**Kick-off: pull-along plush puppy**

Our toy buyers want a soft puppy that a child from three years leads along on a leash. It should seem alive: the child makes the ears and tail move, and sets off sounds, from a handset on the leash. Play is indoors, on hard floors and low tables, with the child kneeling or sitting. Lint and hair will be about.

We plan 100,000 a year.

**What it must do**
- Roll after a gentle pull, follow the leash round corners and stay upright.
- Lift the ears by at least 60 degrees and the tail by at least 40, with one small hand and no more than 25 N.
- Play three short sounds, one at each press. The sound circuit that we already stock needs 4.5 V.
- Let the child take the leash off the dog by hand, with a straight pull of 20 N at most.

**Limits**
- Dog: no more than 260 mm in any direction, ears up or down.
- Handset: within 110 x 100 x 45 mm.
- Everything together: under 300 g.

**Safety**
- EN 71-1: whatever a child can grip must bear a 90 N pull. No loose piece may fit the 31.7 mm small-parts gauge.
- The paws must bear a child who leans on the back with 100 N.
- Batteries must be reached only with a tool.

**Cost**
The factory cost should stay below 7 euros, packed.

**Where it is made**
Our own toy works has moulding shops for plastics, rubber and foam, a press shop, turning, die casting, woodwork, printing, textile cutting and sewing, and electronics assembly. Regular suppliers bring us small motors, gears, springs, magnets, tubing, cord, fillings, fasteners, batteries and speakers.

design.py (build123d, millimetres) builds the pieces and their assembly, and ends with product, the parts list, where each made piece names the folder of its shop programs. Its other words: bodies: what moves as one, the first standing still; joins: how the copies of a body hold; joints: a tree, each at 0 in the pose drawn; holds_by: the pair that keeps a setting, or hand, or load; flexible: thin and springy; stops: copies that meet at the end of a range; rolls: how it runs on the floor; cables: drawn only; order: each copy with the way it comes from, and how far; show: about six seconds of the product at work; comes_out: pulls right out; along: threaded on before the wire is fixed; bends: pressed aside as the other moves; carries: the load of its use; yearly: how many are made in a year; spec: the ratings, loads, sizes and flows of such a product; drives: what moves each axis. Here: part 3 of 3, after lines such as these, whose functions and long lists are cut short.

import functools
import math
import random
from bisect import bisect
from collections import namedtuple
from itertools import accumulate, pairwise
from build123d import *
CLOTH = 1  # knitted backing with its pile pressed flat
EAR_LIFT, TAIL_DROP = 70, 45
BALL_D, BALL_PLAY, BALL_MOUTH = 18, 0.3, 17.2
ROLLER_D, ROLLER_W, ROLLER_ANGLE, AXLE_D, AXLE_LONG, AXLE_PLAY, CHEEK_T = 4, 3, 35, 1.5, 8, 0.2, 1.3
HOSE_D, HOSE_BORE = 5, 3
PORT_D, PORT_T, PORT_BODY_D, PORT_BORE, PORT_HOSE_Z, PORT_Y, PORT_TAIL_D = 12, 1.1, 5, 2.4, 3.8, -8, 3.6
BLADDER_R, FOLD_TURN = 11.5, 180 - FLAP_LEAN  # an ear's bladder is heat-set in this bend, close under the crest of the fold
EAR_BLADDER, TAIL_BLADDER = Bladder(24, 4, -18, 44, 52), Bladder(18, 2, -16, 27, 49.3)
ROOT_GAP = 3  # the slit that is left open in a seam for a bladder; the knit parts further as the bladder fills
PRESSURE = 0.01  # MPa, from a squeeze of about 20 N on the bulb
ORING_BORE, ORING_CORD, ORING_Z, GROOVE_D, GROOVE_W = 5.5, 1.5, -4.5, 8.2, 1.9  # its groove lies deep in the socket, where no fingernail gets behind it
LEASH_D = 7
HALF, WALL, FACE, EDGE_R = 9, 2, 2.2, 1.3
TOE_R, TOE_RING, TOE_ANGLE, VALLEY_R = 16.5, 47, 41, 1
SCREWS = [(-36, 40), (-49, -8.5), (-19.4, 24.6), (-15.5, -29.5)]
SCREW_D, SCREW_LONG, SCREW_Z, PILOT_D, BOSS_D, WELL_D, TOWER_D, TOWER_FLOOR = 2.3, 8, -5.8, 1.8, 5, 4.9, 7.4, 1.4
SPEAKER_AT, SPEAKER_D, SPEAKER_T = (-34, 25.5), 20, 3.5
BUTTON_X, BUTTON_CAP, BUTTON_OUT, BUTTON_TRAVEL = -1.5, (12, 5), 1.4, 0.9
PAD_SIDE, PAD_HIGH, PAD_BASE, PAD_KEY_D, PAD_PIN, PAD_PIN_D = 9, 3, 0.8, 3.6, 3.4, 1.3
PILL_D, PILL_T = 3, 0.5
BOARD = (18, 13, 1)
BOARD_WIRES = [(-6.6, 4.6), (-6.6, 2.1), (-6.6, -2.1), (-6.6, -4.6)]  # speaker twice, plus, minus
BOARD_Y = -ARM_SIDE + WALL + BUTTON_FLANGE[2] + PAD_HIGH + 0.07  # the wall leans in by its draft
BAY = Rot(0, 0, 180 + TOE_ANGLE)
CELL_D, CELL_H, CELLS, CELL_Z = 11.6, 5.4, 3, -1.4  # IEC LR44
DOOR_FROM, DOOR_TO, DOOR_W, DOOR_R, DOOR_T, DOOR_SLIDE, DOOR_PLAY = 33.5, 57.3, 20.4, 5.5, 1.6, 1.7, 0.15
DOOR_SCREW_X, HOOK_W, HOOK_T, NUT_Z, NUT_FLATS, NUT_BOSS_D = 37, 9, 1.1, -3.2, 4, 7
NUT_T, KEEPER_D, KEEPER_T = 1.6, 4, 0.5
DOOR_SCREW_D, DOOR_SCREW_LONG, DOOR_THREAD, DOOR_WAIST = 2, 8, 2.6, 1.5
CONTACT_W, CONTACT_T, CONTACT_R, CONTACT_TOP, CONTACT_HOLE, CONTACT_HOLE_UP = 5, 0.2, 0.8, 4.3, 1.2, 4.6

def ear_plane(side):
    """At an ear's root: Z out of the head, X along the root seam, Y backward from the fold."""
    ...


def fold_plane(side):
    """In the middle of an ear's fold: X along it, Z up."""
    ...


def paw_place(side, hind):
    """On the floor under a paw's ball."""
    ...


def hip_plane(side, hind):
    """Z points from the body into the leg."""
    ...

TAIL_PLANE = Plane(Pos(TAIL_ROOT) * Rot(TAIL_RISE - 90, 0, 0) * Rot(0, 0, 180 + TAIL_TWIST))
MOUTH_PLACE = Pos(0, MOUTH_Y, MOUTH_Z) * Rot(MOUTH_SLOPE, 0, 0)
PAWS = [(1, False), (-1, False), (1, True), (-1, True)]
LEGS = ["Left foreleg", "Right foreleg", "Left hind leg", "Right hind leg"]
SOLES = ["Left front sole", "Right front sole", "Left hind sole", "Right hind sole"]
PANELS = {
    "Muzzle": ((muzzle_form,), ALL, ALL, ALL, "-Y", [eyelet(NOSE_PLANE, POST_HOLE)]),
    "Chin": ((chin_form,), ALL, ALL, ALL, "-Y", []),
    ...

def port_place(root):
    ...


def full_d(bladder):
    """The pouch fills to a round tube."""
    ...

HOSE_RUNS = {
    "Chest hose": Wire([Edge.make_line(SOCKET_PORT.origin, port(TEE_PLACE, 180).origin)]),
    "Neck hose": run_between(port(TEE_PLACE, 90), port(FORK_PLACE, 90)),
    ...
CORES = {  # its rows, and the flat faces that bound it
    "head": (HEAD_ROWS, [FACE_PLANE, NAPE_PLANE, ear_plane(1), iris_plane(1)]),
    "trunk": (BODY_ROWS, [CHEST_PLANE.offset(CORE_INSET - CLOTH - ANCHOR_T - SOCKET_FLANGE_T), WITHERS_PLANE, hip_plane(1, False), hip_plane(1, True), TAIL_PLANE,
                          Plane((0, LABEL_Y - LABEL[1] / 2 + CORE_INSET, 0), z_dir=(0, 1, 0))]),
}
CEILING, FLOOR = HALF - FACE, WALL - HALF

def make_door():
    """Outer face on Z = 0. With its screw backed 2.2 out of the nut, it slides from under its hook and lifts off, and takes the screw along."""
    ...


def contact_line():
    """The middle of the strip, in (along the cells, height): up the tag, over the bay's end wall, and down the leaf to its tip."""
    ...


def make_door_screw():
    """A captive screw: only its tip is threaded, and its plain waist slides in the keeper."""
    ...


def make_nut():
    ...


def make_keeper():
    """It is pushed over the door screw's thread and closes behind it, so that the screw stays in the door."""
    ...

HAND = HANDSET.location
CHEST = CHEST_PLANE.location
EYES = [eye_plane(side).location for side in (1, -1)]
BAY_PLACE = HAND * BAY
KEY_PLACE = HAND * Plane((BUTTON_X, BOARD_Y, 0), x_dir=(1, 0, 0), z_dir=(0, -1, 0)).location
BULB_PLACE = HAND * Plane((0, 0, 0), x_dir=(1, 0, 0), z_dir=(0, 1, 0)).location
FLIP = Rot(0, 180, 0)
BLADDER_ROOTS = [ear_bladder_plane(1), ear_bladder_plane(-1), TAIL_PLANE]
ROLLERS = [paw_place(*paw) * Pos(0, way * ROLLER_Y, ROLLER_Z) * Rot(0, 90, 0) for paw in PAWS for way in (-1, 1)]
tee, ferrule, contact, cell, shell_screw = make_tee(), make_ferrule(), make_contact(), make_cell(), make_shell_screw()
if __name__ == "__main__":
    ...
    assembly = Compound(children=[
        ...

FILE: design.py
        *[BAY_PLACE * Pos(TOE_RING, (k - CELLS / 2) * CELL_H, CELL_Z) * Rot(-90, 0, 0) * cell for k in range(CELLS)],  # Cell
        BAY_PLACE * Pos(0, 0, -HALF) * make_door(),  # Battery door-1
        BAY_PLACE * Pos(DOOR_SCREW_X, 0, NUT_Z) * make_nut(),  # Door nut-1
        BAY_PLACE * Pos(DOOR_SCREW_X, 0, DOOR_T - HALF) * make_keeper(),  # Screw keeper-1
        BAY_PLACE * Pos(DOOR_SCREW_X, 0, -HALF) * FLIP * make_door_screw(),  # Door screw-1
        *[HAND * Pos(x, y, SCREW_Z) * FLIP * shell_screw for x, y in SCREWS],  # Shell screw
    ])


# ================================================================ product
def at(place, *point):
    return [round(v, 3) for v in (place * Pos(*point)).position]


def toward(place, *way):
    return [round(b - a, 5) for a, b in zip(place.position, (place * Pos(*way)).position)]


def one(*names):
    return [f"{name}-1" for name in names]


def some(name, count):
    return [f"{name}-{k + 1}" for k in range(count)]


def made(name, material, finish, **more):
    return {name: {"folder": name.lower().replace(" ", "_").replace("-", "_"), "material": material, "finish": finish, **more}}


def hose(name):
    return {name: {"bought": f"soft PVC air hose {HOSE_BORE} x {HOSE_D}, cut to length", "material": "PVC", "finish": "clear", "tube": HOSE_D, "flexible": True}}


def filling(name, grams):
    return {name: {"bought": "polyester fibre filling, 7 denier", "material": "felt", "finish": "#f2f0ea felt", "grams": grams}}


def put(copies, way, travel):
    return {"put": copies, "from": list(way), "travel": travel}


def threaded(*copies):
    return {"put": list(copies), "in_place": "threaded"}


def lead(finish, *points):
    """A lead inside the handset, through these points."""
    ways = [Vector(b) - Vector(a) for a, b in zip([points[0], *points], [*points[1:], points[-1]])]
    return {"d": 0.7, "finish": finish, "through": [["leash", at(HAND, *point), toward(HAND, *way.normalized())] for point, way in zip(points, ways)]}


def board_pad(k):
    """The way in to a wire's hole in the board."""
    x, z = BUTTON_X + BOARD_WIRES[k][0], -BOARD_WIRES[k][1]
    return (x - 1.2, BOARD_Y + BOARD[2] + 2.6, z), (x, BOARD_Y + BOARD[2], z)


def contact_tag(side):
    x, z = contact_line()[0]
    return tuple((BAY * Pos(TOE_RING, side * (x + CONTACT_T / 2), z + CONTACT_HOLE_UP)).position)


def paw_steps(k, leg):
    """The sole is sewn in first, while nothing stiff is in the needle's way; socket and filling then come in through the open hip."""
    paw, hip = paw_place(*PAWS[k - 1]), hip_plane(*PAWS[k - 1]).location
    up, down = toward(paw, 0, 0, 1), toward(paw, 0, 0, -1)
    rollers = [step for n in (2 * k - 1, 2 * k) for step in (
        {"group": f"axled roller {n}", "steps": [{"put": [f"Roller-{n}"]}, put([f"Axle-{n}"], toward(ROLLERS[n - 1], 0, 0, 1), 10)]}, put([f"@axled roller {n}"], down, 15))]
    return {"group": leg.lower(), "steps": [{"put": one(leg)}, put(one(SOLES[k - 1]), down, 20), put([f"Paw socket-{k}"], up, 60), *rollers,
                                            put([f"Ball-{k}"], down, 15), put([f"Ball ring-{k}"], down, 10), put([f"Ring screw-{n}" for n in range(3 * k - 2, 3 * k + 1)], down, 12), put(one(f"{leg} filling"), toward(hip, 0, 0, -1), 60)]}


def bladder_steps(k, limb, films):
    """The port is welded on its film first, and then the two films together."""
    root = BLADDER_ROOTS[k - 1].location
    return {"group": f"{limb.lower()} bladder", "steps": [
        {"put": films[:1]}, put([f"Bladder port-{k}"], toward(root, 0, -1, 0), 10), put(films[1:], toward(root, 1, 0, 0), 30), put(one(f"{limb} hose"), toward(root, 0, 0, -1), 7)]}


def core_steps(part):
    return put(one(f"Left {part} core"), (1, 0, 0), 60), put(one(f"Right {part} core"), (-1, 0, 0), 60)


def ear_steps(hand, side):
    """Base and flap are drawn on over the bladder, one after the other."""
    return put(one(f"{hand} ear base"), toward(ear_plane(side).location, 0, 0, 1), 50), put(one(f"{hand} ear flap"), toward(fold_plane(side).location, 0, -0.3, -1), 45)


def hinge(name, place, travel, film):
    """A seam is the bearing, and the empty bladder is two limp films."""
    return {"name": name, "type": "hinge", "on": "dog", "moves": name, "at": at(place, 0, 0, 0), "axis": toward(place, -1, 0, 0), "range": travel, "flexes": film, "holds_by": "load"}


def lift(bladder):
    """N m with which the filled pouch straightens its fold: three quarters of what would kink it again."""
    return round(0.75 * PRESSURE * math.pi * (full_d(bladder) / 2) ** 3 / 1000, 4)

FUR, TAN, PURPLE, PINK, CLEAR = "#c4842f fabric", "#dfa75a plastic", "#6a35d6 plastic", "#cc2a94", "#dfe8ea plastic"
BALLS = ["left front ball", "right front ball", "left rear ball", "right rear ball"]
EAR_FILMS, TAIL_FILMS = [f"{ply} ear bladder film-{k}" for k in (1, 2) for ply in ("Outer", "Inner")], one("Lower tail bladder film", "Upper tail bladder film")
PORTS = some("Bladder port", 3)
CREST = Pos(0, 0, BLADDER_R + 2 * CLOTH)
LEASH = [*one("Leash plug", "Tag", "Leash hose", "Leash braid", "Union", "Pump hose", "Front shell", "Back shell", "Rim", "Bulb", "Pump base", "Contact pad", "Carbon pill", "Sound board", "Speaker", "Battery door", "Door nut", "Screw keeper", "Door screw"),
         *some("Ferrule", 2), *some("Cell contact", 2), *some("Cell", CELLS), *some("Shell screw", len(SCREWS))]
SQUEEZED, RELEASED = {"left ear": EAR_LIFT, "right ear": EAR_LIFT, "tail": 0}, {"left ear": 0, "right ear": 0, "tail": -TAIL_DROP}
FACE_UP, FACE_DOWN = toward(HAND, 0, 0, 1), toward(HAND, 0, 0, -1)

product = {
    "name": "Pull-along plush puppy with air-driven ears and tail",
    "yearly": 100000,
    "pieces": {
        # Seam allowances lie inside, and only those of muzzle, chin and ear folds are drawn
        **{name: made(name, "fabric", FUR)[name] for name in PANELS},
        **made("Tongue", "fabric", "#e8968a fabric"),
        **made("Batch label", "fabric", "white fabric"),
        **made("Anchor", "fabric", "white fabric"),
        # The cores are of soft polyurethane foam, 150 kg/m3.
        **{name: made(name, "foam", "#f2f0ea foam")[name] for name in (f"{hand} {part} core" for part in CORES for hand in ("Left", "Right"))},
        **filling("Muzzle filling", 1), **filling("Chin filling", 0.5),
        **{f"{leg} filling": filling(leg, 4.5)[leg] for leg in LEGS},
        **made("Eye", "acrylic", "#08080a plastic"),
        **made("Iris", "acrylic", "#a8a29c plastic"),
        **made("Nose", "ABS", "#0c0c0e plastic"),
        **made("Lock washer", "PA6", "white plastic", flexible=True),
        **made("Paw socket", "ABS", TAN),
        **made("Ball ring", "ABS", TAN),
        "Ball": {"bought": f"acetal ball {BALL_D}", "material": "acetal (POM)", "finish": TAN, "grams": 4.3},
        **made("Roller", "acetal (POM)", "white plastic"),
        "Axle": {"bought": f"hardened steel dowel pin {AXLE_D} x {AXLE_LONG}", "material": "spring steel", "finish": "nickel"},
        "Ring screw": {"bought": f"TAPPING {SCREW_D}x{SCREW_LONG}"},
        **made("Outer ear bladder film", "PVC", TAN, flexible=True),  # tinted, so that it does not show pale in the fold seam
        **made("Inner ear bladder film", "PVC", TAN, flexible=True),
        **made("Lower tail bladder film", "PVC", CLEAR, flexible=True),
        **made("Upper tail bladder film", "PVC", CLEAR, flexible=True),
        **made("Bladder port", "PVC", CLEAR),
        **made("Tee", "ABS", "white plastic"),
        **{name: hose(name)[name] for name in HOSE_RUNS},
        **made("Chest socket", "ABS", TAN),
        **made("Socket cap", "ABS", "white plastic"),
        **made("Leash plug", "ABS", "#fadb1e plastic"),
        "O-ring": {"bought": f"ORING {ORING_BORE}x{ORING_CORD}", "material": "silicone"},
        **made("Tag", "ABS", "#fadb1e plastic"),
        **hose("Leash hose"),
        "Leash braid": {"bought": f"braided polyester sleeve {LEASH_D} mm, hot-cut to length with flared ends", "material": "fabric", "finish": f"{PINK} fabric"},
        **made("Ferrule", "ABS", f"{PINK} plastic"),
        **made("Union", "ABS", "white plastic"),
        **hose("Pump hose"),
        **made("Front shell", "ABS", PURPLE),
        **made("Back shell", "ABS", PURPLE),
        **made("Rim", "ABS", "#cdb0e6 plastic"),
        **made("Bulb", "PVC", "#d2aee2 plastic", flexible=True),  # it is translucent
        **made("Pump base", "ABS", "white plastic"),
        **made("Button", "ABS", "#4d1c9a plastic"),
        **made("Contact pad", "silicone", "grey rubber"),
        "Carbon pill": {"bought": f"conductive carbon contact pill {PILL_D} x {PILL_T}", "material": "silicone", "finish": "black rubber"},
        **made("Sound board", "FR4", "green"),
        "Speaker": {"bought": f"speaker {SPEAKER_D} mm 8 ohm 0.25 W", "finish": "black plastic", "grams": 2.2},
        **made("Cell contact", "spring steel", "nickel", flexible=True),
        "Cell": {"bought": "alkaline button cell LR44 1.5 V", "finish": "nickel", "grams": 2},
        **made("Battery door", "ABS", PURPLE),
        "Door nut": {"bought": "ISO4032 M2"},
        "Screw keeper": {"bought": f"nylon push-on screw retainer M2, {KEEPER_D} x {KEEPER_T}", "material": "PA6", "finish": "white plastic", "flexible": True},
        "Door screw": {"bought": f"captive countersunk screw M{DOOR_SCREW_D} x {DOOR_SCREW_LONG} with waisted shank", "material": "bolt steel 23MnB4", "finish": "nickel",
                       "threads": [{"male": True, "d": DOOR_SCREW_D, "pitch": 0.4, "from": [0, 0, DOOR_THREAD - DOOR_SCREW_LONG], "to": [0, 0, -DOOR_SCREW_LONG]}]},
        "Shell screw": {"bought": f"TAPPING {SCREW_D}x{SCREW_LONG}"},
    },
    "bodies": {
        "dog": [],
        "left ear": ["Left ear flap-1", *EAR_FILMS[:2]],
        "right ear": ["Right ear flap-1", *EAR_FILMS[2:]],
        "tail": [*one("Tail top", "Tail underside"), *TAIL_FILMS],
        **{name: [f"Ball-{k + 1}"] for k, name in enumerate(BALLS)},
        **{f"roller {k + 1}": [f"Roller-{k + 1}", f"Axle-{k + 1}"] for k in range(len(ROLLERS))},
        "leash": LEASH,
        "button": ["Button-1"],
    },
    "joins": [
        *[[*one(a, b), "sew"] for a, b in [
            ("Back", "Belly"), ("Chest", "Back"), ("Chest", "Belly"), ("Batch label", "Belly"), ("Anchor", "Chest"), ("Chest socket", "Anchor"),
            ("Throat", "Back"), ("Throat", "Left head side"), ("Throat", "Right head side"), ("Left head side", "Right head side"),
            ("Face", "Throat"), ("Face", "Left head side"), ("Face", "Right head side"), ("Muzzle", "Face"), ("Chin", "Face"), ("Chin", "Muzzle"), ("Tongue", "Chin"),
            ("Left ear base", "Left head side"), ("Right ear base", "Right head side"), ("Tail top", "Tail underside"),
            *[(leg, "Belly") for leg in LEGS]]],
        *[join for k, (leg, sole) in enumerate(zip(LEGS, SOLES), 1) for join in ([*one(sole, leg), "sew"], [f"Paw socket-{k}", f"{sole}-1", "sew"])],
        *[[f"Axle-{k + 1}", f"Roller-{k + 1}", "press"] for k in range(len(ROLLERS))],
        *[[*one(f"Left {part} core", f"Right {part} core"), "glue"] for part in CORES],  # water-based contact adhesive
        # Other glue is solvent cement on eyes, rim, ferrules, barbs and the chest socket's cap; hard plastics are welded by ultrasound, and film by high frequency.
        *[[eye, iris, "glue"] for eye, iris in zip(some("Eye", 2), some("Iris", 2))],
        *[join for washer, post, cloth in zip(some("Lock washer", 3), ("Eye-1", "Eye-2", "Nose-1"), one("Face", "Face", "Muzzle")) for join in ([post, cloth, "press"], [washer, post, "snap"])],
        *[join for films, panel, elbow in zip((EAR_FILMS[:2], EAR_FILMS[2:], TAIL_FILMS), one("Left ear flap", "Right ear flap", "Tail underside"), PORTS)
          for join in ([*films, "weld"], [films[0], panel, "sew"], [films[0], elbow, "weld"])],
        *[[line, fitting, how] for how in ("press", "glue") for fitting, lines in [
            ("Socket cap-1", one("Chest hose")), ("Tee-1", one("Chest hose", "Neck hose", "Tail hose")), ("Tee-2", one("Neck hose", "Left ear hose", "Right ear hose")),
            ("Leash plug-1", one("Leash hose")), ("Union-1", one("Leash hose", "Pump hose")), ("Pump base-1", one("Pump hose")),
            (PORTS[0], one("Left ear hose")), (PORTS[1], one("Right ear hose")), (PORTS[2], one("Tail hose"))] for line in lines],
        ["Pump base-1", "Bulb-1", "press"], ["Contact pad-1", "Sound board-1", "press"], ["Contact pad-1", "Carbon pill-1", "overmould"],
        *[[ferrule, "Leash braid-1", "press"] for ferrule in some("Ferrule", 2)],
        ["Socket cap-1", "Chest socket-1", "glue"], ["Ferrule-1", "Leash plug-1", "glue"], ["Ferrule-2", "Union-1", "glue"], ["Tag-1", "Leash plug-1", "weld"],
        ["Speaker-1", "Front shell-1", "glue"], ["Rim-1", "Front shell-1", "glue"],
    ],
    "joints": [
        # A flap lifts forward about the top of its fold. Its weight of 4 g brings it down with 0.5 to 1.3 N mm, and the emptied bladder springs back to its heat-set bend.
        hinge("left ear", fold_plane(1).location * CREST, [0, EAR_LIFT], EAR_FILMS[0]),
        hinge("right ear", fold_plane(-1).location * CREST, [0, EAR_LIFT], EAR_FILMS[2]),
        # The tail is drawn at the top of its wag, and falls by its weight: 0.25 to 0.4 N mm against 0.1 of cloth and film.
        hinge("tail", TAIL_PLANE.location * Pos(0, ROOT_GAP / 2), [-TAIL_DROP, 0], TAIL_FILMS[0]),
        # The balls roll without end every way, and have no stops
        *[{"name": name, "type": "ball", "on": "dog", "moves": name, "at": at(paw_place(*paw), 0, 0, BALL_D / 2), "axis": [1, 0, 0], "range": [-180, 180]} for name, paw in zip(BALLS, PAWS)],
        *[{"name": f"roller {k + 1}", "type": "hinge", "on": "dog", "moves": f"roller {k + 1}", "at": at(place, 0, 0, 0), "axis": toward(place, 0, 0, 1)} for k, place in enumerate(ROLLERS)],
        # The dog rolls at a tow of 0.3 N, and would tip at 0.5; a tug acts at the height of its centre of mass.
        # The plug is free after 8.5 mm. The socket's O-ring holds about 14 N against a pull on the tag.
        {"name": "leash plug", "type": "slide", "on": "dog", "moves": "leash", "at": at(CHEST, 0, 0, 0), "axis": [0, -1, 0], "range": [0, 120], "comes_out": True, "holds_by": ["O-ring-1", "Leash plug-1"]},
        {"name": "sound button", "type": "slide", "on": "leash", "moves": "button", "at": at(KEY_PLACE, 0, 0, PAD_HIGH), "axis": toward(KEY_PLACE, 0, 0, -1), "range": [0, BUTTON_TRAVEL], "holds_by": ["Contact pad-1", "Button-1"]},
    ],
    "stops": [
        {"joint": "leash plug", "at": 0, "between": ["Leash plug-1", "Chest socket-1"]},
        {"joint": "sound button", "at": 0, "between": ["Button-1", "Back shell-1"]},
        {"joint": "sound button", "at": BUTTON_TRAVEL, "between": ["Button-1", "Sound board-1"]},
    ],
    # At 10 kPa each folded bladder fills, straightens and lifts its limb. The bulb springs back and draws them flat again; there is no valve,
    # and unplugging the leash levels the pressure. A full squeeze moves 15 mL: 11 fill the three pouches, and 3 press the air up.
    "drives": [{"joint": name, "by": [elbow, film], "rated": rated, "peak": round(1.25 * rated, 5), "speed": 120, "brake": False}
               for name, elbow, film, rated in zip(("left ear", "right ear", "tail"), PORTS, (*EAR_FILMS[::2], TAIL_FILMS[0]), map(lift, (EAR_BLADDER, EAR_BLADDER, TAIL_BLADDER)))],
    "bends": [["Contact pad-1", "Button-1"]],
    "rolls": {"along": [0, -1, 0], "wheels": [[name + ".turn", f"Ball-{k + 1}"] for k, name in enumerate(BALLS)]},
    # One rail: 4.5 V from three LR44 cells, about 40 mA in the mean while a sound plays. The red and black leads take it from the cell
    # contacts to the board and its guard diode; the chip reads the button through the contact pad, and its transistor drives the speaker through the two yellow leads.
    "cables": [
        lead("yellow plastic", (-37, 29, CEILING - SPEAKER_T), (-38.5, 25, -1), (-37, 17, -4.5), (-31, 2, -4.5), (-28, -11, -3.5), (-21, -21, -3.2), (-14, -25.3, -3.6), *board_pad(0)),
        lead("yellow plastic", (-39, 26, CEILING - SPEAKER_T), (-40, 22, -1), (-38, 15, -4.5), (-32, 2, -4.5), (-29, -11, -2.5), (-21.5, -21.5, -1.8), (-14, -25.3, -2.1), *board_pad(1)),
        lead("red plastic", contact_tag(-1), (-40.5, -18.5, 1.5), (-33, -16.5, 2), (-22, -21, 2), (-14, -25.3, 2.1), *board_pad(2)),
        lead("black plastic", contact_tag(1), (-24.5, -38, 1.5), (-21.5, -32, 3), (-19, -25.5, 3.4), (-14, -25.3, 3.5), *board_pad(3)),
    ],
    # The air set is built and leak-tested on the bench. The skin is really sewn inside out and turned, the rolled-up bladders are drawn
    # through its slits, and it is pulled over the cores; legs, muzzle and chin are blown full of fibre before their seams are closed
    "order": [
        bladder_steps(1, "Left ear", EAR_FILMS[:2]), bladder_steps(2, "Right ear", EAR_FILMS[2:]), bladder_steps(3, "Tail", TAIL_FILMS),
        {"group": "air set", "steps": [
            {"put": ["@left ear bladder"]}, put(["Tee-2"], (-1, 0, 0), 7), put(["@right ear bladder"], (-1, 0, 0), 7),
            threaded("Neck hose-1"), put(["Tee-1"], (0, 0, -1), 7), put(["@tail bladder"], (0, 1, 0), 7),
            threaded("Chest hose-1"), put(["Socket cap-1"], (0, -1, 0), 7), put(["O-ring-1"], (0, -1, 0), 5), put(["Chest socket-1"], (0, -1, 0), 7)]},
        {"put": ["@air set"]},
        *core_steps("trunk"),
        put(["Anchor-1"], (0, -1, 0), 20), put(["Chest-1"], (0, -1, 0), 30), put(["Belly-1"], (0, 0, -1), 40),
        *[step for k, leg in enumerate(LEGS, 1) for step in (paw_steps(k, leg), put([f"@{leg.lower()}"], toward(hip_plane(*PAWS[k - 1]).location, 0, 0, 1), 30))],
        put(["Batch label-1"], (0, 0, 1), 10),
        put(["Back-1"], (0, 0, 1), 40),
        put(["Tail underside-1"], toward(TAIL_PLANE.location, 0, -1, 0), 15), put(["Tail top-1"], toward(TAIL_PLANE.location, 0, 1, 0), 20),
        put(["Throat-1"], (0, 0, 1), 20),
        *core_steps("head"),
        put(["Left head side-1"], (1, 0, 0), 40), put(["Right head side-1"], (-1, 0, 0), 40),
        *ear_steps("Left", 1), *ear_steps("Right", -1),
        {"group": "face", "steps": [
            {"put": ["Face-1"]},
            *[step for k, place in enumerate(EYES, 1) for step in (put([f"Iris-{k}"], toward(place, 0, 0, 1), 25), put([f"Eye-{k}"], toward(place, 0, 0, 1), 25), put([f"Lock washer-{k}"], toward(place, 0, 0, -1), 12))],
            {"group": "chin", "steps": [{"put": ["Chin-1"]}, put(["Chin filling-1"], (0, 1, 0), 20)]},
            {"group": "muzzle", "steps": [{"put": ["Muzzle-1"]}, put(["Nose-1"], (0, -1, 0), 12), put(["Lock washer-3"], (0, 1, 0), 25), put(["Muzzle filling-1"], (0, 1, 0), 25)]},
            put(["@chin"], (0, -1, 0), 20), put(["Tongue-1"], toward(MOUTH_PLACE, 0, 0, 1), 10), put(["@muzzle"], (0, -1, 0.2), 25)]},
        put(["@face"], (0, -1, 0), 40),
        {"group": "leash", "steps": [
            {"put": ["Back shell-1"]},
            {"group": "door", "steps": [{"put": ["Battery door-1"]}, put(["Door screw-1"], FACE_DOWN, 10), put(["Screw keeper-1"], FACE_UP, 8)]},
            {"put": ["@door"], "path": [toward(BAY_PLACE, -DOOR_SLIDE, 0, 0), toward(BAY_PLACE, 0, 0, -10)]},
            put(["Door nut-1"], FACE_UP, 15), put(some("Cell contact", 2), FACE_UP, 12),
            {"group": "key", "steps": [{"put": ["Carbon pill-1"]}, put(["Contact pad-1"], toward(KEY_PLACE, 0, 0, 1), 5)]},
            {"group": "board", "steps": [{"put": ["Sound board-1"]}, put(["@key"], toward(KEY_PLACE, 0, 0, 1), 5)]},
            put(["@board"], FACE_UP, 15), put(["Button-1"], FACE_UP, 12),
            {"group": "pump", "steps": [
                {"put": ["Union-1"]}, threaded("Leash hose-1"), threaded("Leash braid-1"), put(["Ferrule-2"], toward(HAND, -1, 0, 0), 3.5), put(["Ferrule-1"], (0, 0, -1), 3.5),
                put(["Leash plug-1"], (0, 0, 1), 10), put(["Tag-1"], (0, -1, 0), 5),
                threaded("Pump hose-1"), put(["Pump base-1"], toward(HAND, 1, 0, 0), 10), put(["Bulb-1"], toward(HAND, 0, -1, 0), 8)]},
            put(["@pump"], FACE_UP, 20),
            *[put([cell], FACE_UP, 15) for cell in some("Cell", CELLS)],
            {"group": "front", "steps": [{"put": ["Front shell-1"]}, put(["Rim-1"], FACE_UP, 6), put(["Speaker-1"], FACE_DOWN, 15)]},
            put(["@front"], FACE_UP, 25),
            put(some("Shell screw", len(SCREWS)), FACE_DOWN, 14)]},
        put(["@leash"], (0, -1, 0), 12),
    ],
    "show": [
        {"move": {"roll": 120, **RELEASED}, "seconds": 1.5},
        {"move": SQUEEZED, "seconds": 0.6},
        {"move": RELEASED, "seconds": 0.7},
        {"move": {"sound button": BUTTON_TRAVEL}, "seconds": 0.3},
        {"move": {"sound button": 0, "roll": 170, **SQUEEZED}, "seconds": 0.8},
        {"move": {"roll": 220, **RELEASED}, "seconds": 0.8},
        {"move": {"roll": 260, **SQUEEZED}, "seconds": 0.7},
        {"move": RELEASED, "seconds": 0.7},
    ],
    "carries": [{"on": ["Back-1"], "newtons": 100}],
    "spec": {
        "grams": 237,
        "volts": 4.5,
        "loads": [{"on": copy, "newtons": 90, "way": way} for copy, way in (  # the pull test of EN 71-1
            ("Nose-1", [0, -1, 0]), ("Eye-1", toward(EYES[0], 0, 0, 1)), ("Ball ring-1", [0, 0, -1]))],
        "flows": [{"of": "air", "bar": 10 * PRESSURE, "in": at(BULB_PLACE, 0, 0, 0), "out": at(port_place(root), 0, 0, PORT_T), "bore": 1} for root in BLADDER_ROOTS],
    },
}
